**Four-axis SCARA arm for assembly cells**

**Who needs it**
- Builders of assembly cells for electronics and small appliances. They buy arms on yearly contracts, and their own fitters install and repair them.
- The arm stands on the cell's table and picks, places and presses parts.
- Volume: 3,000 a year.

**Work**
- Reach 700 mm, heaviest load 6 kg.
- Stretched, with 6 kg: swing 90° in 1 s, once every 2 s.
- Vertical travel of at least 180 mm, covered in 0.4 s with 6 kg.
- Turn a tool and part of 0.01 kg m² by 180° in 0.3 s.
- Press with 100 N at full reach; the tool rises 1.5 mm at most.
- Shoulder swing at least ±110°, elbow ±130°.
- Return to a taught point within ±0.03 mm.

**Fit**
- Table: four M8 on a 150 mm square; two 6 mm dowels, 114 mm apart, on the line of the front bolts.
- Fixed part within 260 x 200 mm, cable entries included. Nothing higher than 900 mm above the table.
- Tools clamp on a 20 h7 round end.
- Our present controller: 200 V, 600 W in all, on two 200 W and two 100 W motor outputs; 24 V; 5 V with RS-485 for position.
- User lines from the rear to the outer arm: 15 wires on D-sub sockets, two 6 mm air tubes and one 4 mm.
- 20 kg at most, so that one fitter can lift it.

**Surroundings and safety**
- Dry factory, 5 to 40 °C, IP20.
- ISO 10218-1. The load must not drop when power is cut, and a person must be able to free it without drive power.
- Position is still known after two years switched off.

**Cost**
- Factory cost €2,800 an arm. Tooling must pay back within two years.

The designer's answer:

**1. What the loads ask of the drives**

A 90° swing in 1 s needs 4 × 1.57 / 1² = 6.3 rad/s². With 6 kg at 0.7 m, and about 8 kg of outer link centred near 0.53 m, I estimate 6 kg m² about the shoulder. That makes 38 N m for 1 s in every 2 s, or 38 × √0.5 = 27 N m effective. A 200 W motor of 0.64 N m through 80 to 1 at 0.8 efficiency gives 41 N m continuously and 122 N m at its peak, so the swing fits with room for error in the masses.

In the same swing the elbow has to hold about 11 N m. The second 200 W motor through 50 to 1 gives 25 N m. Its amplifier limits the peak to 56 N m, which protects the smaller reducer.

Both reducers are strain wave units with built-in crossed roller bearings. Planetary gears would cost less, but their backlash would show at 700 mm against a ±0.03 mm target.

**2. Splitting 700 mm into 425 and 275**

Two equal links of 350 mm would reach closer to the base: 181 mm instead of 232 mm with the elbow at 150°. But the payload's inertia about the elbow grows by (350/275)² = 1.6. The short outer link leaves the elbow's smaller reducer more margin, and 275 mm is still long enough for three motors in a row.

**3. One shaft that lifts and turns**

A vertical slide beside a separate spindle would need its own guide and more moving mass. I use one hollow 20 mm shaft with a ball screw track and spline tracks. The upper nut lifts it and the lower nut turns it.

- **Lift.** The 0.4 s move peaks at 0.9 m/s. With a 20 mm lead and a 40 to 60 tooth belt, the motor turns at 4,050 rpm. A 10 mm lead would need 8,100 rpm. Load and shaft need 6.6 × (9.8 + 4.5) = 94 N, and the turning nut and pulleys add an estimated 60 N. The drive gives 135 N rated and 400 N peak.
- **Roll.** The tool needs 0.01 × 140 = 1.4 N m. A 100 W motor at 15 to 1 gives 0.32 × 15 × 0.92 = 4.4 N m. One belt stage from 16 teeth would need a 240-tooth wheel, 229 mm across, in a link about 130 mm wide. So there are two stages: 16 to 90 and 18 to 48 teeth.
- A third strain wave reducer would also do this, but the cost aim decides for belts and catalogue pulleys.
- The second belt carries 13 / 0.038 = 340 N at the roll's peak, against 420 N working pull.
- Turning the spline nut alone would screw the shaft up or down, so the lift motor turns with it. Both motors have spring brakes.

**4. An inner link that resists twist**

With the elbow at 90°, pressing with 100 N twists the inner link by 100 × 0.275 = 27.5 N m. An open casting is easy to cast but weak here. Its torsion constant is about 11,000 mm⁴ before its diagonals count; closed below, it is about 1.2 million. A 4 mm aluminium plate on sixteen M4 closes it. The plate is aluminium like the casting, so warmth doesn't bend the arm.

In the outer link, the upper nut's 8 mm plate bridges the frame on four posts and ties its sides together.

**5. Keeping two nuts and two reducers in line**

- Two nuts on one shaft bind if they are offset. The frame's face for the lower housing is cut in the same set-up as the elbow reducer's seat, a spigot and a dowel place the lower nut, and two dowels the upper one.
- Each motor flange has a spigot with 0.01 mm play that centres the wave generator. A diamond pin only sets the angle, so it can't fight the spigot.

**6. Cables outside the joints**

Hollow joints would hide the cables, but need hollow reducers and motors. The cost aim favours solid-shaft units and a 33 mm conduit from the base to the elbow. The price is height. When the shoulder turns to 132°, the conduit's ends come from 533 to 362 mm apart and its crest rises from about 730 to about 800 mm.

A converter board in each of the base and outer link reads the resolvers, so one signal cable replaces eighteen resolver cores in the conduit. A 2.6 Ah cell keeps the turn counts.

**7. Stops, and freeing the load**

M10 bolt heads on the base and under the link overlap by 7 mm in height and meet at 133°, just past the ±132° range. Cast lugs stop the elbow; whether they survive an overrun at its full 604°/s with 6 kg has to be worked out before release, and they need buffers too if they don't. Clamped collars end the lift. A button on the outer link frees both shaft brakes from a 24 V feed taken ahead of the stop circuit, and a lamp shows motor power.

**8. Making 3,000 a year**

- **Base, inner link, outer frame, lower housing:** die cast in A380, then milled at the seats. Milling them from solid would need no dies but costs too much per arm. Casting asks for draft, 3 to 7 mm walls and cored pockets beside thick rings.
- **Cover:** moulded in ABS in one draw, 2.5 mm thick.
- **Flanges, hubs, axle, cup, collars:** turned.
- **Plates and brackets:** laser cut, some bent. No stamping dies to pay back.
- **Bought:** motors, reducers, shaft with nuts, pulleys, belts, bearings, conduit, connectors.

**9. Assembly**

1. Join the shoulder reducer, flange and motor; lower them into the base.
2. Fit the elbow reducer to the inner link, close the link, and screw it to the shoulder.
3. Add the outer frame and elbow motor.
4. Fit the lower housing and idler, then the roll motor and the roll pulley, each with its belt. The idler's pulleys have a lower flange only, so both roll belts slide on from above.
5. Lower in the upper nut with the shaft, then the lift motor, 8 mm forward into its slack belt, and draw it back.
6. Tension the belts, clamp the collars, fit boards and panel.
7. Hang the cover on the conduit, pull the harness through, plug in the connector plate, close the covers, set the origins.

**10. Service**

The cover comes free with eight screws and slides up the conduit. The connector plate draws out 100 mm with every lead plugged in. The harness unplugs at each unit.

**11. Check against the brief**

- Reach: met, 425 + 275 = 700 mm.
- 6 kg swing: 27 of 41 N m effective and 38 of 122 N m at the peak, on estimated masses; to be tested. The shoulder bearing sees about 93 N m of tilt at rest and 93 + 6.6 × 4.5 × 0.7 = 114 N m while lifting, to be confirmed with its supplier.
- Lift: travel met, 200 mm; time to be tested.
- Roll: 1.4 of 4.4 N m before the drive's own inertia; to be tested.
- Pressing 100 N: force met, 135 N rated. Rise to be tested; the inner link alone is estimated at 0.5 mm.
- Swing: met, ±132° and ±150° as drawn; the shoulder's buffers will take some of the 22° that it has to spare.
- Return within ±0.03 mm: to be tested.
- Table, tool and user connections: met, with four M8 on 150 x 150 mm, 6 mm dowels 2 × 57 = 114 mm apart in line with the front bolts, a 20 h7 tool end 30 mm long, and at the rear and on the outer link a 15-pole D-sub socket, two 6 mm air unions and one 4 mm.
- Fixed part: met, 230 x 180 mm over the glands.
- Height: about 800 mm at the end of the swing; to be tested with the real conduit.
- Mass: 18 kg by budget; to be weighed.
- Controller: met, 2 × 200 + 2 × 100 = 600 W.
- Two years off: 2.6 Ah / 90 µA = 3.3 years; the current is to be tested.
- Load held when power is cut, and freed by hand: brakes and button are there; their holding torque is to be tested. Both brakes hold through belts, so any broken belt would let the load drop. At rest the lift belt carries the most, 6.6 × 9.8 × 20 / 180 = 7 N of its 180 N working pull, as 180 mm of belt lower the load by 20 mm; so the brakes can stay on the motors. The manual has to say that the load is lowered or propped before anyone reaches under it, and when to change the belts; a life test has to set that time before release.
- IP20 and temperature: to be tested.
- ISO 10218-1: missed, as the shoulder's bare stops may break in an overrun at full speed with 6 kg; the rest of it is to be tested with the controller.
- Cost and tooling payback: not costed; prices for the bought units, the made parts, the four casting dies and the cover's mould have to be gathered and summed before release.

**Weak spots, of which I accept only the bare shaft**

- The stop bolts are bare. A full-speed overrun carries ½ × 6 × 6.5² = 127 J and may damage them. A broken stop could let the arm swing into someone, so the shoulder's stops need buffers that take up this energy and the 122 × 0.384 = 47 J that a runaway motor can add over the 22° left by the brief's ±110°. The 13 mm between base and link are too low for them; their place beside the column and their size have to be worked out, and tested at full speed with 6 kg.
- Shoulder and elbow have no brakes and can be pushed round without power. If it is cut in mid-swing, they coast. How far they run on with 6 kg is still to be worked out, and the buyer to be asked whether the controller's amplifiers can brake the motors.
- The shaft is bare, without bellows.
- The nut plate's rear edge is cut back to let the lift motor in, which costs side stiffness; to be tested.

I haven't yet drawn the shoulder's buffers in the model that follows. They hold up its release.

design.py (build123d, millimetres) builds the pieces and their assembly, and ends with product, the parts list, where each made piece names the folder of its shop programs. Its other words: bodies: what moves as one, the first standing still; joins: how the copies of a body hold; joints: a tree, each at 0 in the pose drawn; stops: copies that meet at the end of a range; couples: gears, screws, belts and cables; cables: drawn only; order: each copy with the way it comes from, and how far; show: about six seconds of the product at work; stands: false if it is held, hung or bolted down; mounted: what a wall, door or bench holds; part_of: the larger machine; yearly: how many are made in a year; spec: the ratings, loads, sizes and flows of such a product; drives: what moves each axis; tools: tool points with their payload; unit: two parts of one bought reducer or screw; tolerances: datums, sizes and fits that matter, by piece. Part 1 of 4:

FILE: design.py
"""Four-axis SCARA arm, 700 mm reach, 6 kg. The links are drawn at their heights above the table, each about its own joint axis."""

import functools
import math
from collections import namedtuple

from build123d import *


# Axes
INNER_REACH, OUTER_REACH, STROKE, OVERTRAVEL, LEAD = 425, 275, 200, 3, 20
SHOULDER_RANGE, ELBOW_RANGE, ROLL_RANGE = 132, 150, 360
SHOULDER_RATIO, ELBOW_RATIO = 80, 50

# Shop sizes
STOCK = 0.5  # on cast faces that are machined
DRAFT, SHORT_DRAFT, CORE_R = 1.5, 3, 0.8
PLAY, CLOSE_PLAY = 0.04, 0.01  # off the diameter of a pilot, and of those that centre a wave generator
LEAD_IN, EDGE_BREAK = 0.5, 0.3  # the break is milled on cut edges that a hand meets, and left out of the solids
PITCH = {3: 0.5, 4: 0.7, 5: 0.8, 8: 1.25, 10: 1.5, 32: 1.5}
TAP_DRILL = {3: 2.5, 4: 3.3, 5: 4.2, 8: 6.8, 10: 8.5, 32: 30.5}
CLEAR = {3: 3.4, 4: 4.5, 5: 5.5, 8: 9, 10: 11}
COUNTERSINK = {3: 6.8, 4: 9.1}
DRILL_POINT = 140
PIN_D, PIN_L, PIN_IN, PIN_GRIP, PIN_PLAY, REAM_STOCK = 3, 8, 5, 0.02, 0.02, 0.2  # a hardened pin clocks each flange and housing
DIAMOND_D, DIAMOND_LAND, DIAMOND_FLANK = 2.97, 0.8, 30  # reducers and motor flanges are centred by their pilots and only clocked by diamond pins, whose holes may lie 0.08 nearer or further
DIAMOND_SHANK, DIAMOND_COLLAR, DIAMOND_SINK = 4, (3.8, 1), (4, 1.1)  # the pin is pressed down to its collar, which the mating face then traps in a counterbore
SHEET, THICK_SHEET, BEND_R = 2, 4, 2
CLINCH_HOLE, CLINCH_BODY = {3: 4.2, 4: 5.4}, {3: (6.3, 1.5), 4: (7.9, 2)}

# Base
BASE_R, BASE_REAR, BASE_TOP = 60, -132, 165
BASE_WALL, BASE_REAR_WALL, BASE_ROOF, BASE_DRAFT = 4, 5, 6, 0.8
COLLAR_R, COLLAR_Z, COLLAR_RUNOUT, COLLAR_COVE = 66, 148, 130, 30
FOOT_FRONT, FOOT_W, FOOT_T, FOOT_R, FOOT_DRAFT, FOOT_RELIEF, FOOT_BLEND = 63.5, 180, 10, 8, 1, 1.5, 3
FOOT_POCKET_X, FOOT_POCKET_Y, FOOT_POCKET_DEPTH = (-88, 28), (63, 84), 4
BOTTOM_EDGE = [(-129.5, 69), (-118, 69), (-109, 59), (22, 59), (39, 49), (58, 49)]  # half of the bottom plate
BOTTOM_SCREWS, BOTTOM_RECESS, BOTTOM_GAP = [(x, way * y) for x, y in ((-123, 63), (51, 42)) for way in (-1, 1)], 2.3, 0.4
BASE_EARTH = (8, 8.5)  # y and z inside the rear wall
BOLT_SQUARE, BOLT_MIDDLE, BOLT_SEAT, BOLT_SEAT_D, FOOT_BOLT_HEAD = 150, -30, 8, 20, 6  # four M8 on 150 x 150
DOWEL_X, DOWEL_Y, DOWEL_D, DOWEL_SLOT = 45, 57, 6, 4  # a dowel hole and a dowel slot, 6 H7
BASE_BORE, BASE_POCKETS = 104, (56.5, 62, 8.2, 147)  # the pockets' radii, web and floor
GUSSET_D, GUSSETS = 8, [(-36.5, -53), (-36.5, 53)]
REAR_WINDOW, REAR_WINDOW_Z = (90, 134), 82
HATCH_FRONT, HATCH_Z, HATCH_T = -48, (13, 156), 2.5
HATCH_SCREW_X, HATCH_SCREW_Z, HATCH_WINDOW = (-124, -54.5), (20, 149), (54, 112)
CONDUIT_X, CONDUIT_D, CONDUIT_CREST, CONDUIT_THREAD, FITTING_D, FITTING_H = -108, 33, 712, 32, 45, 33
STOP_R, STOP_ANGLE, STOP_BOLT, STOP_BOLT_L, STOP_BOSS, STOP_CORE = 80, 144.5, 10, 20, 19, 7

# Connector plate: places are (y, z)
REAR_PLATE_W, REAR_PLATE_Z = 118, (1.5, 163)
REAR_SCREWS = [(way * y, z) for way in (-1, 1) for y, z in ((43, 7), (50, 82), (43, 154.5))]
POWER_GLAND, SIGNAL_GLAND, GLAND_THREAD, GLAND_H = (15, 81), (15, 40), 25, 30
REAR_AIR_BLUE, REAR_AIR_WHITE, REAR_AIR_SMALL = (33, 138), (33, 115), (11, 138)
REAR_SOCKET, REAR_BRACKET = (-22, 136), (-8, 70)
EARTH_STUDS, EARTH_STUD_L = [(37, 23), (-37, 23), (-37, 120)], 8  # one for each conductor: from the controller, to the base, to the outer frame
SERVICE_DRAW = 100  # how far the plate comes out with every lead plugged in
POWER_SOCKET_X, POWER_SOCKET_L, POWER_SOCKET_FOOT, POWER_CABLE_D = -114, 16, (3, 25), 12  # the foot's thickness and screws

# Shoulder flange and the two motor flanges
FLANGE_D, FLANGE_TOP, FLANGE_BOTTOM, FLANGE_BORE, FLANGE_PCD, FLANGE_PLAY, RECESS = 130, 174, 158, 66, 119, 0.15, 2
ADAPTER_D, ADAPTER_T, ADAPTER_PCD, ADAPTER_TURN, ADAPTER_BORE, ADAPTER_POCKET = 94, 10, 84, 22.5, 40, (8, 3.5)
SPIGOT_L, SPIGOT_LAND, RIM_PLAY, MOTOR_SEAL = 6.5, 3.3, 0.4, 53  # each flange's spigot centres the motor and seals the reducer's grease room

# Hat-type strain wave reducers with a crossed roller bearing, sizes 25 and 20
Gear = namedtuple("Gear", "d length pilot spline_h teeth_d race_d inner_pcd outer_pcd screw seal")
GEAR_25 = Gear(110, 34, 85, 12, 64, 89, 77, 102, 4, 67)
GEAR_20 = Gear(90, 29, 70, 10, 51, 73, 62, 84, 3, 54)
BRIM_T, SPLINE_TURN, RING_TURN, RING_PIN_TURN = 3, 11.25, 15, 150
GENERATOR_HUB, SHOULDER_SET_Z, ELBOW_SET_Z = 22, -1.2, 10.2

# AC servo motors, 200 W and 100 W
Motor = namedtuple("Motor", "square pilot pcd screws shaft shaft_l stator_l brake_l tail_l tail_d rotor_d")
MOTOR_200 = Motor(60, 50, 70, 4, 11, 30, 72, 0, 28, 44, 31)
MOTOR_100 = Motor(40, 30, 46, 2, 8, 25, 50, 28, 22, 36, 18)
MOTOR_FLANGE_T, MOTOR_PILOT_H, SHAFT_FLAT, SHAFT_SHOULDER = 5, 2.5, 0.5, 3
SOCKET_W, SOCKET_L, POWER_PLUG_W, RESOLVER_PLUG_W, PLUG_IN, PLUG_OUT, PLUG_GRIP = 13, 12, 9, 7, 7, 9, 0.04

# Inner link
LINK_Z, LINK_TOP, SHOULDER_R, ELBOW_R, LINK_WAIST, LINK_DRAFT = 178, 227, 60, 52.5, 72, 1
LEDGE_Y, LEDGE_DEPTH, LEDGE_X, LEDGE_RAMP = 37, 2.5, (45, 390), 45
LINK_WALL, LINK_RIB, LINK_CEILING, LINK_BRACES, BRACE_GAP, TRUSS_X, BAY_DRAFT, BAY_R = 3.8, 3, 220, 3, 30, (112, 352), 1.3, 2
SEAT_RING, SPOKE_W, SPOKE_R, SEAT_CORNER = (38.8, 43.7), 9, 57.5, 0.5
LINK_PLATE_T, LINK_REBATE, LINK_PLATE_GAP, PLATE_BOSS, PLATE_SCREW_Y, PLATE_ROOT_X = 4, 0.8, 0.7, 7.5, 43.5, (60, 86)  # the plate that closes the link
SHOULDER_SEAL, ELBOW_SEAL, SEAL_CORD, SEAL_GROOVE = 81, 73, 1.5, (2, 1.15)
RING_BORE, RING_BORE_DEPTH, SPARE_X = 7.5, 10, 62
LUG_X, LUG, LUG_H = -58.5, (15, 30), 9
SHOULDER_LIMITER = 20  # a further stop bolt under the link, so many degrees to either side, ends the swing at 113 on that side

# Cover: the band, then the shell above its step
BAND_Z, STEP_Z, COVER_TOP, COVER_WALL = 242, 296, 416, 2.5
REAR_CENTRE, BAND_R, CREASE_X, NOSE_R, BAND_DRAFT = 5, 67, 124, 57, 2
SHELL_INSET, SHELL_DRAFT, SLOPE, RIDGE_R, EDGE_R, BLEND_R = 7, 3, 23, 30, 5, 2.5
COVER_ROOT_R, GROOVE_ROOT_R = COVER_WALL / 2, 3  # in the corners between walls: at the step, and behind the screw grooves
CROWN_CENTRE, CROWN_R, CROWN_Z = (-38.5, 364), 95, 369
CHIMNEY_D, CHIMNEY_TOP, CHIMNEY_STEP = 48, 394, 378
GROOVES, GROOVE_R, GROOVE_FLARE = [(-22, 49.5, 116), (239.5, 48, 86)], 6.5, 38  # x, y and the way that it opens
WINDOW_X, WINDOW_W = (-25, 97), 62
TOP_SCREWS = [(x, y) for x in (-31, 103) for y in (-23, 23)]

# Outer frame
FRAME_Z, FRAME_TOP, FRAME_INSET, FRAME_WALL, FLOOR_TOP, FACED_FROM = 241, 286, 3.2, 4, 245, 100
DECK_FRONT, DECK_TOP, DECK_UNDER, DECK_BORE = 52, 263.5, 256.5, 53
FRAME_LUG_X, FRAME_LUG, FRAME_LUG_Z = 55.5, (15, 24), 229
ELBOW_LIMITER = 45  # a stop bolt under the frame, so many degrees to either side, meets the link's lug at 112 on that side
POST_D, POST_DRAFT, FRAME_RIB, BUTTRESS, DIAGONAL_Y, NOSE_BORE, IDLER_WAY = 8.5, 0.8, 3, 6.5, 14, 66, 26
CARRIER_Z, BRACKET_Z, NUT_PLATE_Z = 248.5, 287, 310
BRACKET_X, BRACKET_SCREW_X, BRACKET_SCREW_Y, BOARD_X, FRAME_EARTH = 55, 20, 53, 186, (12, -51.5)

# Lower housing, about the shaft's axis
HOUSING_R, HOUSING_Z, SNOUT_D, SNOUT_Z, SPIGOT_H = 35, 220, 58, 204, 3
GUARD_TAIL, GUARD_SHOULDER, GUARD_W, GUARD_TAIL_W, GUARD_Z = -163, -128, 68, 40, 231
TROUGH_TAIL, TROUGH_W, HOUSING_WALL = -86, 44, 3
HOUSING_POCKETS = (26, 31, 7, 224)  # radii, web and floor
EARS, EAR_D, EAR_Z, EAR_SINK, EAR_EDGE = [(x, y) for x in (-122, 0) for y in (-40, 40)], 15, 234, 7.5, 1.5
LOW_EAR_D, LOW_EAR_Z = 12.5, 222
HOUSING_PIN = (-157, 0)

# Ball screw spline
SHAFT_D, SHAFT_BORE, SHAFT_Z, SHAFT_L, TOOL_END = 20, 14, 149, 411, 30  # 20 h7 tool end
COLLAR_D, COLLAR_T, COLLAR_SLIT, COLLAR_SCREW_X, COLLAR_SEAT, COLLAR_RECESS, COLLAR_TURN = 40, 11, 1.5, 14.5, 5, 7.5, -20
NUT_D, NUT_BODY, NUT_FLANGE, NUT_FLANGE_T, NUT_PCD = 38, 48, 64, 6, 56
SPLINE_NUT_Z, SPLINE_NUT_L, SPLINE_RING_L, SPLINE_PULLEY_PCD = 200, 59, 19, 30
SCREW_NUT_Z, SCREW_NUT_L, SCREW_RING_L, SCREW_PULLEY_PCD = 301, 45, 15, 31

# The screw nut's plate is a bridge over the belts, which closes the frame against twist: half of its outline, posts and dowels
# Its rear edge lets the lift motor and its plate pass at the slack end of their slots
NUT_PLATE_EDGE = [(156, 22), (146.5, 44), (139, 44), (139, 54), (151, 54), (158, 40), (231, 40), (236, 36), (246, 36), (252, 47), (262, 47), (OUTER_REACH, 37)]
NUT_PLATE_T, NUT_PLATE_POSTS, NUT_PLATE_DOWEL = 8, [(144, 49), (256, 42.5)], (228, 35.5)

# Belt drives, GT3 belts on catalogue pulleys. The idler's two have a lower flange only, so that both roll belts slide on from above; the others have two
# Working pull: 3 mm pitch, 9 wide, 180 N (124 N at the roll motor's peak); 5 mm pitch, 15 wide, 420 N (340 N at 13 N m)
Form = namedtuple("Form", "pitch land back tooth width face flange rise")
GT_3, GT_5 = Form(3, 0.38, 0.9, 1.14, 9, 10.5, 1, 2.25), Form(5, 0.57, 1.3, 1.93, 15, 16.5, 1.5, 3)
Belt = namedtuple("Belt", "form small large teeth z")  # z: under the lower flanges
FIRST_BELT, SECOND_BELT, LIFT_BELT = Belt(GT_3, 16, 90, 130, 253.5), Belt(GT_5, 18, 48, 70, 266), Belt(GT_3, 40, 60, 151, 287)
PULLEY_HUB, PULLEY_HUB_L, PULLEY_SPACER = 18, 7, (12, 2.5)
WHEEL_BORE, WHEEL_PRESS, IDLER_BORE, BOND = 30, 0.07, 11, 0.02  # H7 on a ground seat: the aluminium wheel stays tight on the steel hub when it is warm
SEAT_CLOSURE = 0.01  # the lower bearing's seat is bored this much larger, as the wheel's press closes it
PINION_BORE, PINION_PRESS, PINION_RELIEF = 16, 0.03, (15.8, 3)  # H7 on a ground s5, 0.010 to 0.036 tight: 320 MPa in the hub at most, 12 N m at least; the press ends short of the upper bearing
PINION_LIMITS = [-0.002, 0.006]  # s5, from the seat as drawn
Bearing = namedtuple("Bearing", "name bore d width ring")
LOWER_BEARING, UPPER_BEARING, BEARING_FLOAT = Bearing(6800, 10, 19, 5, 12.9), Bearing(688, 8, 16, 5, 10.6), 0.3
CUP_BEARING, JOURNAL_SHOULDER = Bearing(6802, 15, 24, 5, 17.9), (17, 1)  # under the roll motor's pulley: it takes 72 N of the belt's 117, and leaves the motor 45
CUP_D, CUP_FLANGE, CUP_WINDOW_X = 36, (53, 2), 6
AXLE_FLANGE, AXLE_SHOULDER, AXLE_STUD, AXLE_THREAD_L = (17, 1.5), 2.5, 16, 13
HUB_BORE, HUB_SHOULDER, HUB_PRESS, NUT_PILOT = 21, 3, 0.08, 1.5
ROLL_BORE, ROLL_POCKET, ROLL_WEB, LIFT_BORE, LIFT_SINK = 50, 41, 5, 45, (7.5, 7.5)
Slots = namedtuple("Slots", "xs y take_up slack")  # the screws of a sliding plate, and its travel back and forward from where the belt is taut
ROLL_SLOTS, CARRIER_SLOTS = Slots((-13, 13), 43, 2, 4), Slots((-25, 25), 45, 3, 3)
LIFT_SLOTS = Slots((-13, 6), 37.5, 2, 8)  # slid forward, the pulley's flange needs 447 of the belt's 453
ROLL_PLATE_L, CARRIER_L, SLOT_EDGE, HOOK_HOLE = 44, 66, 5, (-17, 27)
LIFT_PLATE_EDGE = [(-22, 20), (-26, 30), (-26, 42.5), (13, 42.5), (22, 22)]  # half of its outline

# User panel and its brackets
PANEL_X, PANEL_W, PANEL_FLANGE, PANEL_FLANGE_X, PANEL_SCREW_DROP = (-38, 110), 74, 22, (14, 96), 15
LAMP_AT, BUTTON_AT, SOCKET_AT = (40, -8), (65, -19), (47, 21)
AIR_SMALL_AT, AIR_BLUE_AT, AIR_WHITE_AT = (65, 2), (85, -14), (85, 14)
LAMP_THREAD, BUTTON_THREAD, AIR_THREAD, AIR_INSIDE = 22, 12, {4: 12, 6: 14}, 13
DSUB_POSTS, DSUB_BODY, DSUB_CUTOUT = 33.3, (27.5, 10.7), (30.5, 13)  # D-sub, 15 poles, shell size A of IEC 60807-3, mounted from the front
BRACKET_W, BRACKET_FOOT, BRACKET_TAB, BRACKET_WINDOW = 78, 23, 16, (40, 62)

# Converter boards, and the bracket of the one in the base
BOARD, BOARD_T, BOARD_HOLES, BOARD_UP, STANDOFF_L = (72, 54), 1.6, (32, 23), 36, 6
HOLDER_W, HOLDER_H, HOLDER_FOOT, HOLDER_SCREW = 96, 82, 22, (42, 14)
RESOLVER_SOCKETS, BUS_SOCKETS, CELL_SOCKET = [(-19, 21), (0, 21), (19, 21)], [(-18, -21), (1, -21)], (18, -21)
HEADER_PITCH, HEADER_W, HEADER_H, HEADER_PLUG_H = 2.5, 5.8, 7, 10
RESOLVER_POLES, BUS_POLES = 6, 5  # unlike, so that the bus's 5 V can't be plugged onto a resolver
CELL_D, CELL_L, CELL_UP, CELL_OFF, CLIP_T = 14.5, 50.5, 73, 11, 0.5

# Heights and places that follow
SHOULDER_SEAT = FLANGE_TOP - RECESS
LINK_SEAT = SHOULDER_SEAT + GEAR_25.length
ELBOW_SEAT = LINK_TOP - 1.5
FRAME_SEAT = ELBOW_SEAT + GEAR_20.length
SHOULDER_ADAPTER, ELBOW_ADAPTER = FLANGE_BOTTOM + RECESS, DECK_TOP - RECESS
SPLINE_SEAT = FRAME_Z + SPIGOT_H
PANEL_Z = COVER_TOP - COVER_WALL
LEDGE_UNDER = STEP_Z - COVER_WALL
UP = (Align.CENTER, Align.CENTER, Align.MIN)
CUT = Mode.SUBTRACT


def tan(degrees):
    return math.tan(math.radians(degrees))


def polar(r, degrees, x=0):
    return x + r * math.cos(math.radians(degrees)), r * math.sin(math.radians(degrees))


def circle_of(pcd, count, turn=0, x=0):
    return [polar(pcd / 2, turn + 360 * k / count, x) for k in range(count)]


def corners(dx, dy, x=0):
    return [(x + a * dx, b * dy) for a, b in ((-1, -1), (1, -1), (1, 1), (-1, 1))]


def dsub_posts(place):
    return [(place[0] + way * DSUB_POSTS / 2, place[1]) for way in (-1, 1)]


def both_sides(places):
    return [(x, way * y) for x, y in places for way in (-1, 1)]


def slot_screws(slots, x=0):
    return both_sides([(x + dx, slots.y) for dx in slots.xs])


def pitch_r(form, teeth):
    return teeth * form.pitch / (2 * math.pi)


def pulley_h(form):
    return form.face + 2 * form.flange


def belt_span(belt):
    """The distance between the pulleys at which the belt is taut."""
    small, large, span = pitch_r(belt.form, belt.small), pitch_r(belt.form, belt.large), 100
    for _ in range(30):
        lean = math.asin((large - small) / span)
        span = (belt.teeth * belt.form.pitch - small * (math.pi - 2 * lean) - large * (math.pi + 2 * lean)) / (2 * math.cos(lean))
    return span


IDLER_X = OUTER_REACH - belt_span(SECOND_BELT)
ROLL_MOTOR_X = IDLER_X - belt_span(FIRST_BELT)
LIFT_MOTOR_X = OUTER_REACH - belt_span(LIFT_BELT)
ROLL_MOTOR_Z, LIFT_MOTOR_Z = (belt.z + pulley_h(belt.form) + PULLEY_SPACER[1] + SHAFT_SHOULDER for belt in (FIRST_BELT, LIFT_BELT))
CUP_Z = ROLL_MOTOR_Z - CUP_FLANGE[1]
ROLL_PLATE_Z, LIFT_PLATE_Z = CUP_Z - THICK_SHEET, LIFT_MOTOR_Z - THICK_SHEET


# Features that add to, or cut, the part being built
def rod(d, z0, z1, places=((0, 0),), mode=Mode.ADD):
    with Locations(*[(x, y, z0) for x, y in places]):
        Cylinder(d / 2, z1 - z0, align=UP, mode=mode)


def block(xs, ys, zs, mode=Mode.ADD):
    with Locations((sum(xs) / 2, sum(ys) / 2, sum(zs) / 2)):
        Box(abs(xs[1] - xs[0]), abs(ys[1] - ys[0]), abs(zs[1] - zs[0]), mode=mode)


def revolved(profile):
    """A solid about z from its half section, (r, z) after (r, z)."""
    return Solid.revolve(Face(Wire.make_polygon([(r, 0, z) for r, z in profile])), 360, Axis.Z)


def turned(profile, places=((0, 0),), mode=Mode.ADD):
    with Locations(*places):
        add(revolved(profile), mode=mode)


def post(d, tip, root, places=((0, 0),), draft=DRAFT, mode=Mode.ADD):
    """A cast boss, or a core pin: d across at its tip, growing toward its root."""
    turned([(0, tip), (d / 2, tip), (d / 2 + abs(tip - root) * tan(draft), root), (0, root)], places, mode)


def seat(d, mouth, floor, x=0):
    """A machined bore with its lead-in."""
    way = math.copysign(1, mouth - floor)
    turned([(0, floor), (d / 2, floor), (d / 2, mouth - way * LEAD_IN), (d / 2 + LEAD_IN, mouth), (0, mouth)], [(x, 0)], CUT)


def ring_pockets(inner, outer, web, floor, mouth, dowel=()):
    """Cored pockets in a thick ring, with a web for each of its six screws and for its dowel."""
    with BuildSketch(level(mouth, down=True), mode=Mode.PRIVATE) as plan:
        Circle(outer)
        Circle(inner, mode=CUT)
        with PolarLocations(outer, 6, 30):
            Rectangle(outer / 2, web, mode=CUT)
        for place in dowel:
            with Locations(place):
                Rectangle(outer / 2, web, mode=CUT)
        fillet(plan.vertices(), 1.3)
    extrude(plan.sketch, mouth - floor, taper=DRAFT)


def hexagon(across, z0, z1, mode=Mode.ADD):
    extrude(Face(Wire.make_polygon([(*polar(across / math.sqrt(3), 60 * k), z0) for k in range(6)])), z1 - z0, dir=(0, 0, 1), mode=mode)


def rounded(points, radius, plane=Plane.XY):
    """A polygon with round corners, on a plane."""
    face = Face(Wire.make_polygon(points))
    if face.normal_at().Z < 0:
        face = Face(Wire.make_polygon(points[::-1]))
    return plane * face.fillet_2d(radius, face.vertices())


def oblong(xs, ys, radius, plane=Plane.XY):
    return rounded([(xs[0], ys[0]), (xs[1], ys[0]), (xs[1], ys[1]), (xs[0], ys[1])], radius, plane)


def level(z, down=False):
    return Plane((0, 0, z), x_dir=(1, 0, 0), z_dir=(0, 0, -1 if down else 1))


# A set of like holes. out: the way that their mouths face; sink: a counterbore's diameter and depth.
Holes = namedtuple("Holes", "mouths out d depth tapped through sink reamed", defaults=(False, False, None, False))
TOP, UNDER, REAR, FRONT, SIDE, FAR = (0, 0, 1), (0, 0, -1), (-1, 0, 0), (1, 0, 0), (0, -1, 0), (0, 1, 0)


def at(places, z):
    return [(x, y, z) for x, y in places]


def dowel_seats(mouths, out, through=None):
    """Reamed undersize for a dowel's press fit; through: the thickness, where the hole isn't blind."""
    return Holes(mouths, out, PIN_D - PIN_GRIP, through or PIN_IN, through=bool(through), reamed=True)


def diamond_seat(mouth, out, through=None):
    """A dowel's seat, counterbored for a diamond pin's collar."""
    return dowel_seats([mouth], out, through)._replace(depth=through or PIN_IN + 0.5, sink=DIAMOND_SINK)


def dowel_holes(mouths, out, through=None):
    """Reamed to slide over a dowel."""
    return Holes(mouths, out, PIN_D + PIN_PLAY, through or PIN_L - PIN_IN + 0.5, through=bool(through), reamed=True)


def drilled_d(holes):
    return TAP_DRILL[holes.d] if holes.tapped else round(holes.d - REAM_STOCK, 1) if holes.reamed else holes.d


def drilled_depth(holes):
    return holes.depth + (0 if holes.through else 2.5 * PITCH[holes.d] if holes.tapped else 1 if holes.reamed else 0)


def drill(*sets):
    for holes in sets:
        profile = [(holes.d / 2, 0), (holes.d / 2, -holes.depth)]
        if holes.sink:
            profile[:1] = [(holes.sink[0] / 2, 0), (holes.sink[0] / 2, -holes.sink[1]), (holes.d / 2, -holes.sink[1])]
        if drilled_depth(holes) > holes.depth:
            profile += [(drilled_d(holes) / 2, -holes.depth), (drilled_d(holes) / 2, -drilled_depth(holes))]
        r, z = profile[-1]
        profile += [(0, z if holes.through else z - r / tan(DRILL_POINT / 2)), (0, 0)]
        with Locations(*[Location(Plane(mouth, z_dir=holes.out)) for mouth in holes.mouths]):
            add(revolved(profile), mode=CUT)


# ---------------------------------------------------------------- Base
BOLTS = corners(BOLT_SQUARE / 2, BOLT_SQUARE / 2, BOLT_MIDDLE)
STOP_BOLTS = [polar(STOP_R, way * STOP_ANGLE) for way in (-1, 1)]
FLANGE_SCREWS = circle_of(FLANGE_PCD, 6, 30)
HATCH_SCREWS = [(x, z) for x in HATCH_SCREW_X for z in HATCH_SCREW_Z]
BASE_CEILING = BASE_TOP - BASE_ROOF
BOLT_HOLES = Holes(at(BOLTS, BOLT_SEAT), TOP, CLEAR[8], BOLT_SEAT, through=True)
DOWEL_HOLES = Holes(at([(DOWEL_X, -DOWEL_Y)], 0), UNDER, DOWEL_D, FOOT_T, through=True, reamed=True)
BASE_PIN = (-FLANGE_PCD / 2, 0)
BASE_PIN_SEAT = dowel_seats([(*BASE_PIN, BASE_TOP)], TOP)
FLANGE_THREADS = Holes(at(FLANGE_SCREWS, BASE_TOP), TOP, 5, 10, tapped=True)
STOP_THREADS = Holes(at(STOP_BOLTS, BASE_TOP), TOP, STOP_BOLT, STOP_BOLT_L + 1, tapped=True, through=True)
CONDUIT_HOLE = Holes([(CONDUIT_X, 0, BASE_TOP)], TOP, CONDUIT_THREAD, BASE_ROOF, tapped=True, through=True)
REAR_THREADS = Holes([(BASE_REAR, y, z) for y, z in REAR_SCREWS], REAR, 4, 9, tapped=True)
BOTTOM_THREADS = Holes(at(BOTTOM_SCREWS, BOTTOM_RECESS), UNDER, 3, 3.9, tapped=True)
BASE_EARTH_THREAD = Holes([(BASE_REAR, *BASE_EARTH)], REAR, 4, BASE_REAR_WALL + 0.3, tapped=True, through=True)
HATCH_THREADS = Holes([(x, HATCH_T - BASE_R, z) for x, z in HATCH_SCREWS], SIDE, 3, 8, tapped=True)


def column_plan(r, rear, z):
    return Face(Wire([Edge.make_line((rear, -r, z), (0, -r, z)), Edge.make_three_point_arc((0, -r, z), (r, 0, z), (0, r, z)), Edge.make_line((0, r, z), (rear, r, z)), Edge.make_line((rear, r, z), (rear, -r, z))]))


@functools.cache
def base_room():
    """What the die's main core forms from below."""
    height = BASE_CEILING + STOCK
    with BuildPart() as room:
        with BuildSketch(level(-STOCK)) as plan:
            add(column_plan(BASE_R - BASE_WALL, BASE_REAR + BASE_REAR_WALL, 0))
            with Locations((BASE_REAR, -BASE_R)):  # the wall steps in behind the side plate
                Rectangle(2 * (HATCH_FRONT + BASE_WALL - BASE_REAR), 2 * (BASE_WALL + HATCH_T), mode=CUT)
            fillet(plan.vertices().filter_by(lambda v: v.X < BASE_REAR + 10), 4)
        extrude(amount=height, taper=BASE_DRAFT)
        fillet(room.edges().filter_by(lambda e: e.length > height - 1 and e.length < height + 1 and abs(e.center().X - HATCH_FRONT) < 2 * BASE_WALL), 1.1)
        fillet(room.edges().group_by(Axis.Z)[-1], CORE_R)
    return room.part


def bottom_plan(gap=0):
    with BuildSketch(mode=Mode.PRIVATE) as plan:
        add(rounded(BOTTOM_EDGE + [(x, -y) for x, y in BOTTOM_EDGE[::-1]], 4))
        if gap:
            offset(amount=gap)
    return plan.face()


def foot_plan():
    half = FOOT_W / 2
    front = FOOT_FRONT - half * tan(FOOT_DRAFT)
    with BuildSketch(mode=Mode.PRIVATE) as plan:
        Polygon((BASE_REAR, -half), (front, -half), (FOOT_FRONT, 0), (front, half), (BASE_REAR, half), align=None)
        fillet(plan.vertices().filter_by(lambda v: abs(v.Y) > 1), FOOT_R)
    return plan.face()


def foot_relief():
    """The foot stands on two rails, each cored out between its bolts; the bottom plate lies in a recess between them."""
    with BuildPart() as relief:
        with BuildSketch(Plane.YZ):
            Polygon((-BASE_R + 14, -1), (BASE_R - 14, -1), (BASE_R - 17, FOOT_RELIEF), (-BASE_R + 17, FOOT_RELIEF), align=None)
        extrude(amount=100)
        for way in (-1, 1):
            extrude(oblong(FOOT_POCKET_X, sorted(way * y for y in FOOT_POCKET_Y), 5, level(-1)), FOOT_POCKET_DEPTH + 1, taper=5)
        extrude(Pos(0, 0, -1) * bottom_plan(BOTTOM_GAP + (BOTTOM_RECESS + 1) * tan(5)), BOTTOM_RECESS + 1, dir=TOP, taper=5)
    return relief.part


def base_top_cores():
    with BuildPart() as cores:
        post(BASE_BORE - 2 * STOCK - 0.8, BASE_CEILING, BASE_TOP + STOCK, draft=SHORT_DRAFT)
        post(TAP_DRILL[CONDUIT_THREAD] - 2.5, BASE_CEILING, BASE_TOP + STOCK, [(CONDUIT_X, 0)], SHORT_DRAFT)
        post(STOP_CORE, BASE_TOP - STOP_THREADS.depth, BASE_TOP + STOCK, STOP_BOLTS, 1.2)
        ring_pockets(*BASE_POCKETS, BASE_TOP + STOCK, [BASE_PIN])
    return cores.part


def base_rear_core():
    (w, h), rear = REAR_WINDOW, Plane((BASE_REAR, 0, REAR_WINDOW_Z), x_dir=(0, 1, 0), z_dir=(1, 0, 0))
    with BuildPart() as core:
        extrude(oblong((-w / 2, w / 2), (-h / 2, h / 2), 5, rear), BASE_REAR_WALL + 3, taper=SHORT_DRAFT)
    return core.part


@functools.cache
def base_casting():
    top, half = BASE_TOP + STOCK, FOOT_W / 2
    with BuildPart() as base:
        extrude(column_plan(BASE_R, BASE_REAR, -STOCK), top + STOCK)
        fillet(base.edges().group_by(Axis.Z)[-1].filter_by(lambda e: e.center().X > BASE_REAR + 1), 2)
        with BuildSketch(Plane.XZ) as collar:
            with BuildLine():  # the collar runs out into the column in a cove
                RadiusArc((BASE_R - 0.2, COLLAR_RUNOUT), (COLLAR_R, COLLAR_Z), COLLAR_COVE)
                Polyline((COLLAR_R, COLLAR_Z), (COLLAR_R, top - 1.5), (COLLAR_R - 1.5, top), (0, top), (0, COLLAR_RUNOUT), (BASE_R - 0.2, COLLAR_RUNOUT))
            make_face()
            fillet(collar.vertices().filter_by(lambda v: abs(v.Y - COLLAR_Z) < 0.01), 10)
        revolve(axis=Axis.Z)
        with BuildPart():  # the foot, drafted from the parting at y = 0
            lean = half * tan(FOOT_DRAFT)
            with BuildSketch(level(-STOCK)):
                add(foot_plan())
            extrude(amount=FOOT_T + 1)
            with BuildSketch(Plane.YZ):
                Polygon((-2 * half, -1), (2 * half, -1), (2 * half, FOOT_T - 2 * lean), (0, FOOT_T), (-2 * half, FOOT_T - 2 * lean), align=None)
            extrude(amount=200, both=True, mode=Mode.INTERSECT)
        fillet(base.edges(Select.NEW).filter_by(lambda e: e.center().Z > FOOT_T / 2 and e.center().X > BASE_REAR + FOOT_R and e.length > FOOT_T), FOOT_BLEND)
        add(foot_relief(), mode=CUT)
        add(base_room(), mode=CUT)
        post(STOP_BOSS, BASE_TOP - STOP_THREADS.depth, BASE_CEILING + 1, STOP_BOLTS, SHORT_DRAFT)
        with BuildPart():  # carries the flange where the column opens to the rear
            turned([(BASE_BORE / 2 + 1.5, BASE_CEILING + 1), (BASE_BORE / 2 + 2.2, BASE_POCKETS[3] - 3), (COLLAR_R - 2, BASE_POCKETS[3] - 3), (COLLAR_R - 1.3, BASE_CEILING + 1)])
            block((BASE_REAR, -1), (5 - BASE_R, BASE_R - 5), (0, top), Mode.INTERSECT)
        post(GUSSET_D, BASE_POCKETS[3] - 3, BASE_CEILING + 1, GUSSETS, SHORT_DRAFT)  # fills the wedge between that ring and the wall
        add(base_top_cores(), mode=CUT)
        add(base_rear_core(), mode=CUT)
        side = Plane((0, -BASE_R, 0), x_dir=(1, 0, 0), z_dir=(0, -1, 0))
        extrude(oblong((BASE_REAR - 10, HATCH_FRONT), HATCH_Z, 2, side.offset(-HATCH_T)), HATCH_T, taper=-SHORT_DRAFT, mode=CUT)
        (w, h), y = HATCH_WINDOW, Plane((sum(HATCH_SCREW_X) / 2, HATCH_T - BASE_R, sum(HATCH_Z) / 2), x_dir=(1, 0, 0), z_dir=(0, 1, 0))
        extrude(oblong((-w / 2, w / 2), (-h / 2, h / 2), 6, y), BASE_WALL + 3, taper=SHORT_DRAFT, mode=CUT)
    return base.part


def make_base():
    with BuildPart() as base:
        add(base_casting())
        block((-200, 200), (-200, 200), (0, BASE_TOP), Mode.INTERSECT)
        seat(BASE_BORE, BASE_TOP, BASE_CEILING - 1)
        seat(CONDUIT_THREAD, BASE_TOP, BASE_CEILING, CONDUIT_X)
        rod(BOLT_SEAT_D, BOLT_SEAT, FOOT_T + 1, BOLTS, CUT)
        with BuildSketch():
            with Locations((DOWEL_X, DOWEL_Y)):
                SlotCenterToCenter(DOWEL_SLOT, DOWEL_D, rotation=90)
        extrude(amount=FOOT_T, mode=CUT)
        drill(BOLT_HOLES, DOWEL_HOLES, BASE_PIN_SEAT, FLANGE_THREADS, STOP_THREADS, CONDUIT_HOLE, REAR_THREADS, HATCH_THREADS, BOTTOM_THREADS, BASE_EARTH_THREAD)
    return base.part


# ---------------------------------------------------------------- Inner link
RING_SCREWS, RING_CLEARANCES = circle_of(GEAR_25.outer_pcd, 12, RING_TURN), circle_of(GEAR_25.outer_pcd, 4)
ELBOW_SCREWS = circle_of(GEAR_20.outer_pcd, 12, RING_TURN, INNER_REACH)
RING_HOLES = Holes(at(RING_SCREWS, LINK_TOP), TOP, CLEAR[4], LINK_TOP - LINK_SEAT, through=True, sink=(RING_BORE, RING_BORE_DEPTH))
SPARE_THREAD = Holes([(SPARE_X, 0, LINK_TOP)], TOP, 5, LINK_TOP - LINK_CEILING, tapped=True)
ELBOW_HOLES = Holes(at(ELBOW_SCREWS, ELBOW_SEAT), TOP, CLEAR[3], ELBOW_SEAT - LINK_CEILING, through=True)
LINK_STOP_THREAD = Holes([(STOP_R, 0, LINK_Z)], UNDER, STOP_BOLT, STOP_BOLT_L + 2, tapped=True)
TRUSS_STEP = (TRUSS_X[1] - TRUSS_X[0]) / LINK_BRACES
LINK_PLATE_SCREWS = both_sides([(x, PLATE_SCREW_Y) for x in (*PLATE_ROOT_X, *[TRUSS_X[0] + k * TRUSS_STEP for k in range(LINK_BRACES + 1)])] + [polar(PLATE_SCREW_Y, a, INNER_REACH) for a in (90, 30)])
LINK_PLATE_Z = LINK_Z + LINK_PLATE_T
LINK_PLATE_THREADS = Holes(at(LINK_PLATE_SCREWS, LINK_PLATE_Z), UNDER, 4, 9.5, tapped=True)
LINK_LIMITERS = both_sides([polar(STOP_R, SHOULDER_LIMITER)])
LINK_LIMITER_THREADS = Holes(at(LINK_LIMITERS, LINK_PLATE_Z), UNDER, STOP_BOLT, LINK_STOP_THREAD.depth - LINK_PLATE_T, tapped=True)
SHOULDER_RING_PIN, ELBOW_RING_PIN = polar(GEAR_25.outer_pcd / 2, RING_PIN_TURN), polar(GEAR_20.outer_pcd / 2, -RING_PIN_TURN, INNER_REACH)
LINK_PIN_SEATS = diamond_seat((*SHOULDER_RING_PIN, LINK_SEAT), UNDER), diamond_seat((*ELBOW_RING_PIN, ELBOW_SEAT), TOP, ELBOW_SEAT - LINK_CEILING)


def link_plan():
    touch = math.degrees(math.atan2(ELBOW_R, LINK_WAIST) + math.acos(SHOULDER_R / math.hypot(LINK_WAIST, ELBOW_R)))
    with BuildSketch(level(LINK_Z - STOCK)) as plan:
        with BuildLine():
            ThreePointArc(polar(SHOULDER_R, touch), (-SHOULDER_R, 0), polar(SHOULDER_R, -touch))
            Polyline(polar(SHOULDER_R, -touch), (LINK_WAIST, -ELBOW_R), (INNER_REACH, -ELBOW_R))
            ThreePointArc((INNER_REACH, -ELBOW_R), (INNER_REACH + ELBOW_R, 0), (INNER_REACH, ELBOW_R))
            Polyline((INNER_REACH, ELBOW_R), (LINK_WAIST, ELBOW_R), polar(SHOULDER_R, touch))
        make_face()
        fillet(plan.vertices().filter_by(lambda v: abs(v.X - LINK_WAIST) < 0.01), 200)
    return plan.sketch


def link_inside():
    return offset(link_plan().moved(Pos(0, 0, STOCK - LINK_Z)), -LINK_WALL, mode=Mode.PRIVATE)


def link_bays():
    """The bays under the inner link: a drum round the shoulder's reducer, a truss, and a bay under the elbow."""
    half = ELBOW_R - LINK_WALL
    with BuildSketch(level(LINK_Z - STOCK)) as bays:
        add(link_inside())
        Circle(SHOULDER_R, mode=CUT)
        with Locations(*[(x, 0) for x in TRUSS_X]):
            Rectangle(LINK_RIB, 2 * SHOULDER_R, mode=CUT)
        for k in range(LINK_BRACES):
            with Locations(Location((TRUSS_X[0] + (k + 0.5) * TRUSS_STEP, 0), (-1) ** k * math.degrees(math.atan2(2 * half, TRUSS_STEP - BRACE_GAP)))):
                Rectangle(2.3 * half, LINK_RIB, mode=CUT)
        with Locations((STOP_R, 0)):  # carries the stop bolt
            Circle(STOP_BOSS / 2, mode=CUT)
            Rectangle(2 * (TRUSS_X[0] - STOP_R), LINK_RIB, mode=CUT)
        holes_in(LINK_LIMITERS, STOP_BOSS)
        with Locations(*LINK_PLATE_SCREWS):
            Circle(PLATE_BOSS / 2, mode=CUT)
        offset(amount=-BAY_R, kind=Kind.INTERSECTION)  # fills the narrow gaps, which ties each boss to its wall
        offset(amount=BAY_R)
        Circle(SHOULDER_R - LINK_WALL - 0.02)
    return bays.sketch


def link_plate_plan(gap=LINK_PLATE_GAP):
    """The rebate between the walls, ahead of the drum and round the stop bolt's boss; with a gap, the plate in it."""
    with BuildSketch(mode=Mode.PRIVATE) as plan:
        add(link_inside())
        Circle(SHOULDER_R, mode=CUT)
        offset(amount=-3, kind=Kind.INTERSECTION)
        offset(amount=3 + LINK_REBATE - gap)
        holes_in([(STOP_R, 0)], STOP_BOSS - 2 * (LINK_REBATE - gap))
    return plan.face()


def lug_plan(wall, z):
    x, length, width = INNER_REACH + LUG_X, LUG[0] / 2 - wall, LUG[1] / 2 - wall
    return oblong((x - length, x + length), (-width, width), 5 - 0.75 * wall, level(z))


def ledge_section(y, z):
    """Along the link at y: what a ledge takes off the top, down to z, running out at both ends."""
    x0, x1 = LEDGE_X
    return Face(Wire.make_polygon([(x, y, h) for x, h in ((x0, LINK_TOP + 0.1), (x0 + LEDGE_RAMP, z), (x1 - LEDGE_RAMP, z), (x1, LINK_TOP + 0.1), (x1, LINK_TOP + 5), (x0, LINK_TOP + 5))]))


@functools.cache
def inner_link_body():
    with BuildPart() as link:
        extrude(link_plan(), LINK_TOP - LINK_Z + STOCK, taper=LINK_DRAFT)
        fillet(link.edges().group_by(Axis.Z)[-1], 2)
        for way in (-1, 1):  # a ledge runs along each upper edge
            loft([ledge_section(way * (LEDGE_Y + out), LINK_TOP - down) for out, down in ((0, -0.05), (3, LEDGE_DEPTH), (25, LEDGE_DEPTH + 0.5))], ruled=True, mode=CUT)
        extrude(lug_plan(0, LINK_TOP - 1), LUG_H + 1, taper=SHORT_DRAFT)  # elbow stop
        post(GEAR_20.d - 2 * STOCK, ELBOW_SEAT + STOCK, LINK_TOP, [(INNER_REACH, 0)], SHORT_DRAFT, CUT)
        post(RING_BORE - 1.5, LINK_TOP - RING_BORE_DEPTH + STOCK, LINK_TOP, RING_SCREWS, SHORT_DRAFT, CUT)
        post(RING_BORE - 0.7, LINK_CEILING, LINK_TOP, RING_CLEARANCES, SHORT_DRAFT, CUT)  # over the reducer's own four screws
    return link.part


def link_spoke(width):
    """From the seat's ring to the drum, with a land at its end that centres the reducer."""
    face, root, inner, pilot = LINK_SEAT - STOCK, LINK_CEILING + 1, SEAT_RING[1] - 2, GEAR_25.d / 2 - STOCK
    lean = (root - face) * tan(2)
    with BuildPart(mode=Mode.PRIVATE) as spoke:
        turned([(inner, face), (pilot - 0.2, face), (pilot, face - 3), (SPOKE_R, face - 3), (SPOKE_R + lean, root), (inner, root)])
        with BuildSketch(Plane.YZ):
            Polygon((-width / 2, face - 3), (width / 2, face - 3), (width / 2 + lean, root), (-width / 2 - lean, root), align=None)
        extrude(amount=SHOULDER_R, mode=Mode.INTERSECT)
    return spoke.part


@functools.cache
def inner_link_cores():
    """What the die forms from below. The shoulder's seat is a sealing ring with a spoke for each screw and one for the dowel."""
    bottom, face, root = LINK_Z - STOCK, LINK_SEAT - STOCK, LINK_CEILING + 1
    (inner, outer), lean, spoke = SEAT_RING, (root - face) * tan(2), link_spoke(SPOKE_W)
    with BuildPart() as cores:
        extrude(link_bays(), LINK_CEILING - bottom, taper=BAY_DRAFT)
        fillet([e for f in cores.faces().group_by(Axis.Z)[-1] for e in f.edges()], CORE_R)
        turned([(inner, face), (outer, face), (outer + lean, root), (inner - lean, root)], mode=CUT)
        for x, y in RING_SCREWS:
            add(spoke, rotation=(0, 0, math.degrees(math.atan2(y, x))), mode=CUT)
        add(link_spoke(2 * PIN_D), rotation=(0, 0, RING_PIN_TURN), mode=CUT)
        post(2 * inner - 1.4, LINK_CEILING + 2, LINK_CEILING - 1)
        extrude(lug_plan(4, LINK_CEILING - 1), LUG_H + 4, taper=SHORT_DRAFT)
        extrude(Pos(0, 0, bottom) * link_plate_plan(0), LINK_PLATE_T + 2 * STOCK, dir=TOP, taper=SHORT_DRAFT)
        post(PLATE_BOSS - 0.2, LINK_PLATE_Z - STOCK, LINK_PLATE_Z + 1, LINK_PLATE_SCREWS, SHORT_DRAFT, CUT)
        post(STOP_BOSS - 0.2, LINK_PLATE_Z - STOCK, LINK_PLATE_Z + 1, LINK_LIMITERS, SHORT_DRAFT, CUT)  # a bolt here clamps the plate, which braces its boss
        post(STOP_CORE, LINK_CEILING, bottom, [(STOP_R, 0), *LINK_LIMITERS], 0.8)
    return cores.part


def seal_groove(bore, face, way, x=0):
    width, depth = SEAL_GROOVE
    inside = (bore + SEAL_CORD - width) / 2
    turned([(inside, face), (inside + width, face), (inside + width, face + way * depth), (inside, face + way * depth)], [(x, 0)], CUT)


def make_inner_link():
    with BuildPart(mode=Mode.PRIVATE) as bore:
        rod(GEAR_25.d, LINK_Z, LINK_SEAT)
        fillet(bore.edges().group_by(Axis.Z)[-1], SEAT_CORNER)
    with BuildPart() as link:
        add(inner_link_body())
        add(inner_link_cores(), mode=CUT)
        block((-100, 500), (-100, 100), (LINK_Z - 1, LINK_Z), CUT)
        add(bore.part, mode=CUT)
        rod(PLATE_BOSS + 1, LINK_Z, LINK_PLATE_Z, LINK_PLATE_SCREWS, CUT)
        rod(STOP_BOSS + 1, LINK_Z, LINK_PLATE_Z, LINK_LIMITERS, CUT)
        seat(GEAR_20.d, LINK_TOP, ELBOW_SEAT, INNER_REACH)
        seal_groove(SHOULDER_SEAL, LINK_SEAT, 1)
        seal_groove(ELBOW_SEAL, ELBOW_SEAT, -1, INNER_REACH)
        drill(RING_HOLES, SPARE_THREAD, ELBOW_HOLES, LINK_STOP_THREAD, LINK_LIMITER_THREADS, LINK_PLATE_THREADS, *LINK_PIN_SEATS)
    return link.part

def make_link_plate():  # aluminium like the link, so that warmth doesn't bend the arm
    with BuildPart() as plate:
        extrude(link_plate_plan(), LINK_PLATE_T, dir=TOP)
        rod(CLEAR[STOP_BOLT], 0, LINK_PLATE_T, LINK_LIMITERS, CUT)
        with Locations(*at(LINK_PLATE_SCREWS, LINK_PLATE_T)):
            CounterSinkHole(CLEAR[4] / 2, COUNTERSINK[4] / 2, counter_sink_angle=90)
    return plate.part


# ---------------------------------------------------------------- Cover
COVER_SCREWS = [(x, way * y) for x, y, _ in GROOVES for way in (-1, 1)]


def outer_plan(inset, z):
    """The outer link seen from above, inset from the band's lower edge."""
    run = OUTER_REACH - CREASE_X
    taper = math.degrees(math.acos(NOSE_R / math.hypot(run, BAND_R)) - math.atan2(run, BAND_R))
    r, nose, crease = BAND_R - inset, NOSE_R - inset, CREASE_X - inset * tan(taper / 2)
    x, y = polar(nose, 90 - taper, OUTER_REACH)
    return Face(Wire([
        Edge.make_three_point_arc((REAR_CENTRE, r, z), (REAR_CENTRE - r, 0, z), (REAR_CENTRE, -r, z)),
        Edge.make_line((REAR_CENTRE, -r, z), (crease, -r, z)), Edge.make_line((crease, -r, z), (x, -y, z)),
        Edge.make_three_point_arc((x, -y, z), (OUTER_REACH + nose, 0, z), (x, y, z)),
        Edge.make_line((x, y, z), (crease, r, z)), Edge.make_line((crease, r, z), (REAR_CENTRE, r, z))]))


def tapered(inset, z0, z1, draft):
    return [outer_plan(inset, z0), outer_plan(inset + (z1 - z0) * tan(draft), z1)]


def groove_plan(r, z):
    """A screw groove: a round root, flared toward +x."""
    x, y = polar(r, 90 + GROOVE_FLARE)
    far = y + (20 - x) * tan(GROOVE_FLARE)
    return Face(Wire([Edge.make_three_point_arc((x, y, z), (-r, 0, z), (x, -y, z)), *Wire.make_polygon([(x, -y, z), (20, -far, z), (20, far, z), (x, y, z)], close=False).edges()]))


def screw_grooves(cover, wall, radius, upright):
    """Cuts the four grooves, and rounds their upright edges."""
    for x, y, turn in GROOVES:
        for way in (-1, 1):
            place = Location((x, way * y), way * turn)
            loft([place * groove_plan(GROOVE_R + wall + (h - STEP_Z) * tan(1), h) for h in (STEP_Z - 12, COVER_TOP + 2)], ruled=True, mode=CUT)
            fillet(cover.edges(Select.NEW).filter_by(upright), radius)


@functools.cache
def cover_body(wall=0):
    """The cover's outside as one solid; with a wall, the room inside it."""
    top, step, (y, z), r = COVER_TOP - wall, STEP_Z - wall, CROWN_CENTRE, CROWN_R - wall
    ridge = CREASE_X - wall * tan(SLOPE / 2)
    with BuildPart() as cover:
        loft(tapered(SHELL_INSET + wall - 10 * tan(SHELL_DRAFT), STEP_Z - 10, COVER_TOP + 5, SHELL_DRAFT), ruled=True)
        with BuildSketch(Plane.YZ):  # the flanks curve in toward the top
            low, high = (y + math.sqrt(r ** 2 - (CROWN_Z - z) ** 2), CROWN_Z), (y + math.sqrt(r ** 2 - (COVER_TOP + 6 - z) ** 2), COVER_TOP + 6)
            with BuildLine():
                RadiusArc(high, low, r)
                Polyline(low, (BAND_R, CROWN_Z), (BAND_R, high[1]), high)
            make_face()
            mirror(about=Plane.YZ)
        extrude(amount=400, both=True, mode=CUT)
        with BuildSketch(Plane.XZ) as roof:  # level over the motors, then down to the nose
            Polygon((-100, BAND_Z), (350, BAND_Z), (350, top - (350 - ridge) * tan(SLOPE)), (ridge, top), (-100, top), align=None)
            fillet(roof.vertices().filter_by(lambda v: abs(v.X - ridge) < 0.01), RIDGE_R - wall)
        extrude(amount=100, both=True, mode=Mode.INTERSECT)
        if wall:
            screw_grooves(cover, wall, GROOVE_ROOT_R, lambda e: abs(e.tangent_at().Z) > 0.7)
        roof_faces = cover.faces().filter_by(lambda f: f.normal_at().Z > 0.9)
        fillet([e for f in roof_faces for e in f.edges() if abs(e.center().Y) > 1 or not 100 < e.center().X < 150], EDGE_R - wall)
        if not wall:
            screw_grooves(cover, wall, BLEND_R, lambda e: e.length > 25)
        with BuildPart() as band:
            loft(tapered(wall, BAND_Z, step, BAND_DRAFT), ruled=True)
            fillet(band.edges().group_by(Axis.Z)[-1], COVER_ROOT_R if wall else 2)
        fillet(cover.edges(Select.NEW), COVER_ROOT_R + wall)  # where the shell rises from the step
        r, flare = CHIMNEY_D / 2 - wall, tan(DRAFT)
        neck = r + (CHIMNEY_TOP - CHIMNEY_STEP) * flare
        turned([(0, CHIMNEY_TOP), (r, CHIMNEY_TOP), (neck, CHIMNEY_STEP), (neck + 0.7, CHIMNEY_STEP - 0.7), (neck + 0.7 + 50 * flare, CHIMNEY_STEP - 50), (0, CHIMNEY_STEP - 50)], [(OUTER_REACH, 0)])
        fillet(cover.edges(Select.NEW), BLEND_R + wall)
    return cover.part


@functools.cache
def cover_openings():
    with BuildPart() as openings:
        extrude(oblong(WINDOW_X, (-WINDOW_W / 2, WINDOW_W / 2), 10, level(COVER_TOP, down=True)), COVER_WALL, taper=5)
        post(CLEAR[4], PANEL_Z, COVER_TOP, TOP_SCREWS)
        post(CLEAR[4], LEDGE_UNDER, STEP_Z, COVER_SCREWS)
    return openings.part


def make_cover():
    with BuildPart() as cover:
        add(cover_body())
        add(cover_body(COVER_WALL), mode=CUT)
        add(cover_openings(), mode=CUT)
    return cover.part


# ---------------------------------------------------------------- Outer frame
def spline_screws(gear):
    return circle_of(gear.inner_pcd, 16, SPLINE_TURN)


def spline_pin(gear):
    return gear.inner_pcd / 2, 0


ADAPTER_SCREWS, ADAPTER_PIN = circle_of(ADAPTER_PCD, 4, ADAPTER_TURN), (-ADAPTER_PCD / 2, 0)
ROLL_POSTS, LIFT_POSTS, CARRIER_PADS = slot_screws(ROLL_SLOTS, ROLL_MOTOR_X), slot_screws(LIFT_SLOTS, LIFT_MOTOR_X), slot_screws(CARRIER_SLOTS, IDLER_X)
BRACKET_POSTS = corners(BRACKET_SCREW_X, BRACKET_SCREW_Y, BRACKET_X)
NUT_POSTS, DOWEL_POSTS = both_sides(NUT_PLATE_POSTS), both_sides([NUT_PLATE_DOWEL])
EAR_BOSSES, EAR_BOSS_Z = [(OUTER_REACH + x, y) for x, y in EARS], CARRIER_Z - STOCK
POSTS = [(ROLL_POSTS, ROLL_PLATE_Z), (LIFT_POSTS, LIFT_PLATE_Z), (BRACKET_POSTS, BRACKET_Z), (COVER_SCREWS, LEDGE_UNDER), (NUT_POSTS, NUT_PLATE_Z)]
POST_TOPS = POSTS + [(DOWEL_POSTS, NUT_PLATE_Z)]
POST_THREADS = [Holes(at(places, z), TOP, 4, 9.5, tapped=True) for places, z in POSTS]
CARRIER_THREADS = Holes(at(CARRIER_PADS, CARRIER_Z), TOP, 4, CARRIER_Z - FRAME_Z, tapped=True, through=True)
EARTH_THREAD = Holes([(*FRAME_EARTH, DECK_TOP)], TOP, 4, DECK_TOP - DECK_UNDER, tapped=True, through=True)
DECK_THREADS = Holes(at(ADAPTER_SCREWS, ELBOW_ADAPTER), TOP, 4, 8.5, tapped=True)
DECK_HOLES = Holes(at(spline_screws(GEAR_20), FRAME_SEAT), UNDER, CLEAR[3], ELBOW_ADAPTER - FRAME_SEAT, through=True)
EAR_THREADS = Holes(at(EAR_BOSSES, FRAME_Z), UNDER, 4, EAR_BOSS_Z - FRAME_Z, tapped=True, through=True)
DECK_PIN_SEATS = diamond_seat((*spline_pin(GEAR_20), FRAME_SEAT), UNDER, ELBOW_ADAPTER - FRAME_SEAT), diamond_seat((*ADAPTER_PIN, ELBOW_ADAPTER), TOP, ELBOW_ADAPTER - DECK_UNDER)
POST_PIN_SEATS = dowel_seats(at(DOWEL_POSTS, NUT_PLATE_Z), TOP)
FLOOR_PIN_HOLE = dowel_holes([(OUTER_REACH + HOUSING_PIN[0], HOUSING_PIN[1], FLOOR_TOP)], TOP, FLOOR_TOP - FRAME_Z)
FRAME_UNDER, SPLINE_MOUTH, NOSE_RIM = FRAME_Z - STOCK, FRAME_SEAT - RECESS, FLOOR_TOP + 2
FRAME_LIMITERS = both_sides([polar(-LUG_X, ELBOW_LIMITER)])
FRAME_LIMITER_THREADS = Holes(at(FRAME_LIMITERS, FRAME_UNDER), UNDER, STOP_BOLT, DECK_TOP - FRAME_UNDER, tapped=True, through=True)


def rib(a, b, top, width=FRAME_RIB):
    """A drafted rib from a to b on the frame's floor."""
    length, turn = math.dist(a, b), math.degrees(math.atan2(b[1] - a[1], b[0] - a[0]))
    tip, root = width / 2, width / 2 + (top - FLOOR_TOP + 1) * tan(1)
    section = Face(Wire.make_polygon([(0, -root, FLOOR_TOP - 1), (0, root, FLOOR_TOP - 1), (0, tip, top), (0, -tip, top)]))
    add(Location(a, turn) * Solid.extrude(section, (length, 0, 0)))


def to_wall(place):
    """The point inside the frame's wall that is nearest to a post."""
    wall = outer_plan(FRAME_INSET + FRAME_WALL, 0).outer_wire()
    return tuple(wall.closest_points(Vertex(*place, 0))[0])[:2]


@functools.cache
def frame_hollow():
    """The room for the elbow reducer, under the deck."""
    with BuildPart() as hollow:
        loft(tapered(FRAME_INSET + 5, FRAME_UNDER, DECK_UNDER, BAND_DRAFT), ruled=True)
        with BuildSketch(Plane.XZ):
            Polygon((-100, FRAME_UNDER), (DECK_FRONT - 4, FRAME_UNDER), (DECK_FRONT - 5, DECK_UNDER), (-100, DECK_UNDER), align=None)
        extrude(amount=100, both=True, mode=Mode.INTERSECT)
    return hollow.part


def frame_stop_cores():
    """What the die forms from above in the elbow's stop lug and in the bosses for stop bolts."""
    x, half = DECK_FRONT + 2, FRAME_LUG[1] / 2 - 4
    with BuildPart() as core:
        extrude(oblong((x, x + 6), (-half, half), 2, level(FLOOR_TOP, down=True)), FLOOR_TOP - FRAME_LUG_Z - 4, taper=SHORT_DRAFT)
        post(STOP_CORE, FRAME_UNDER, DECK_TOP, FRAME_LIMITERS, 1.2)
    return core.part
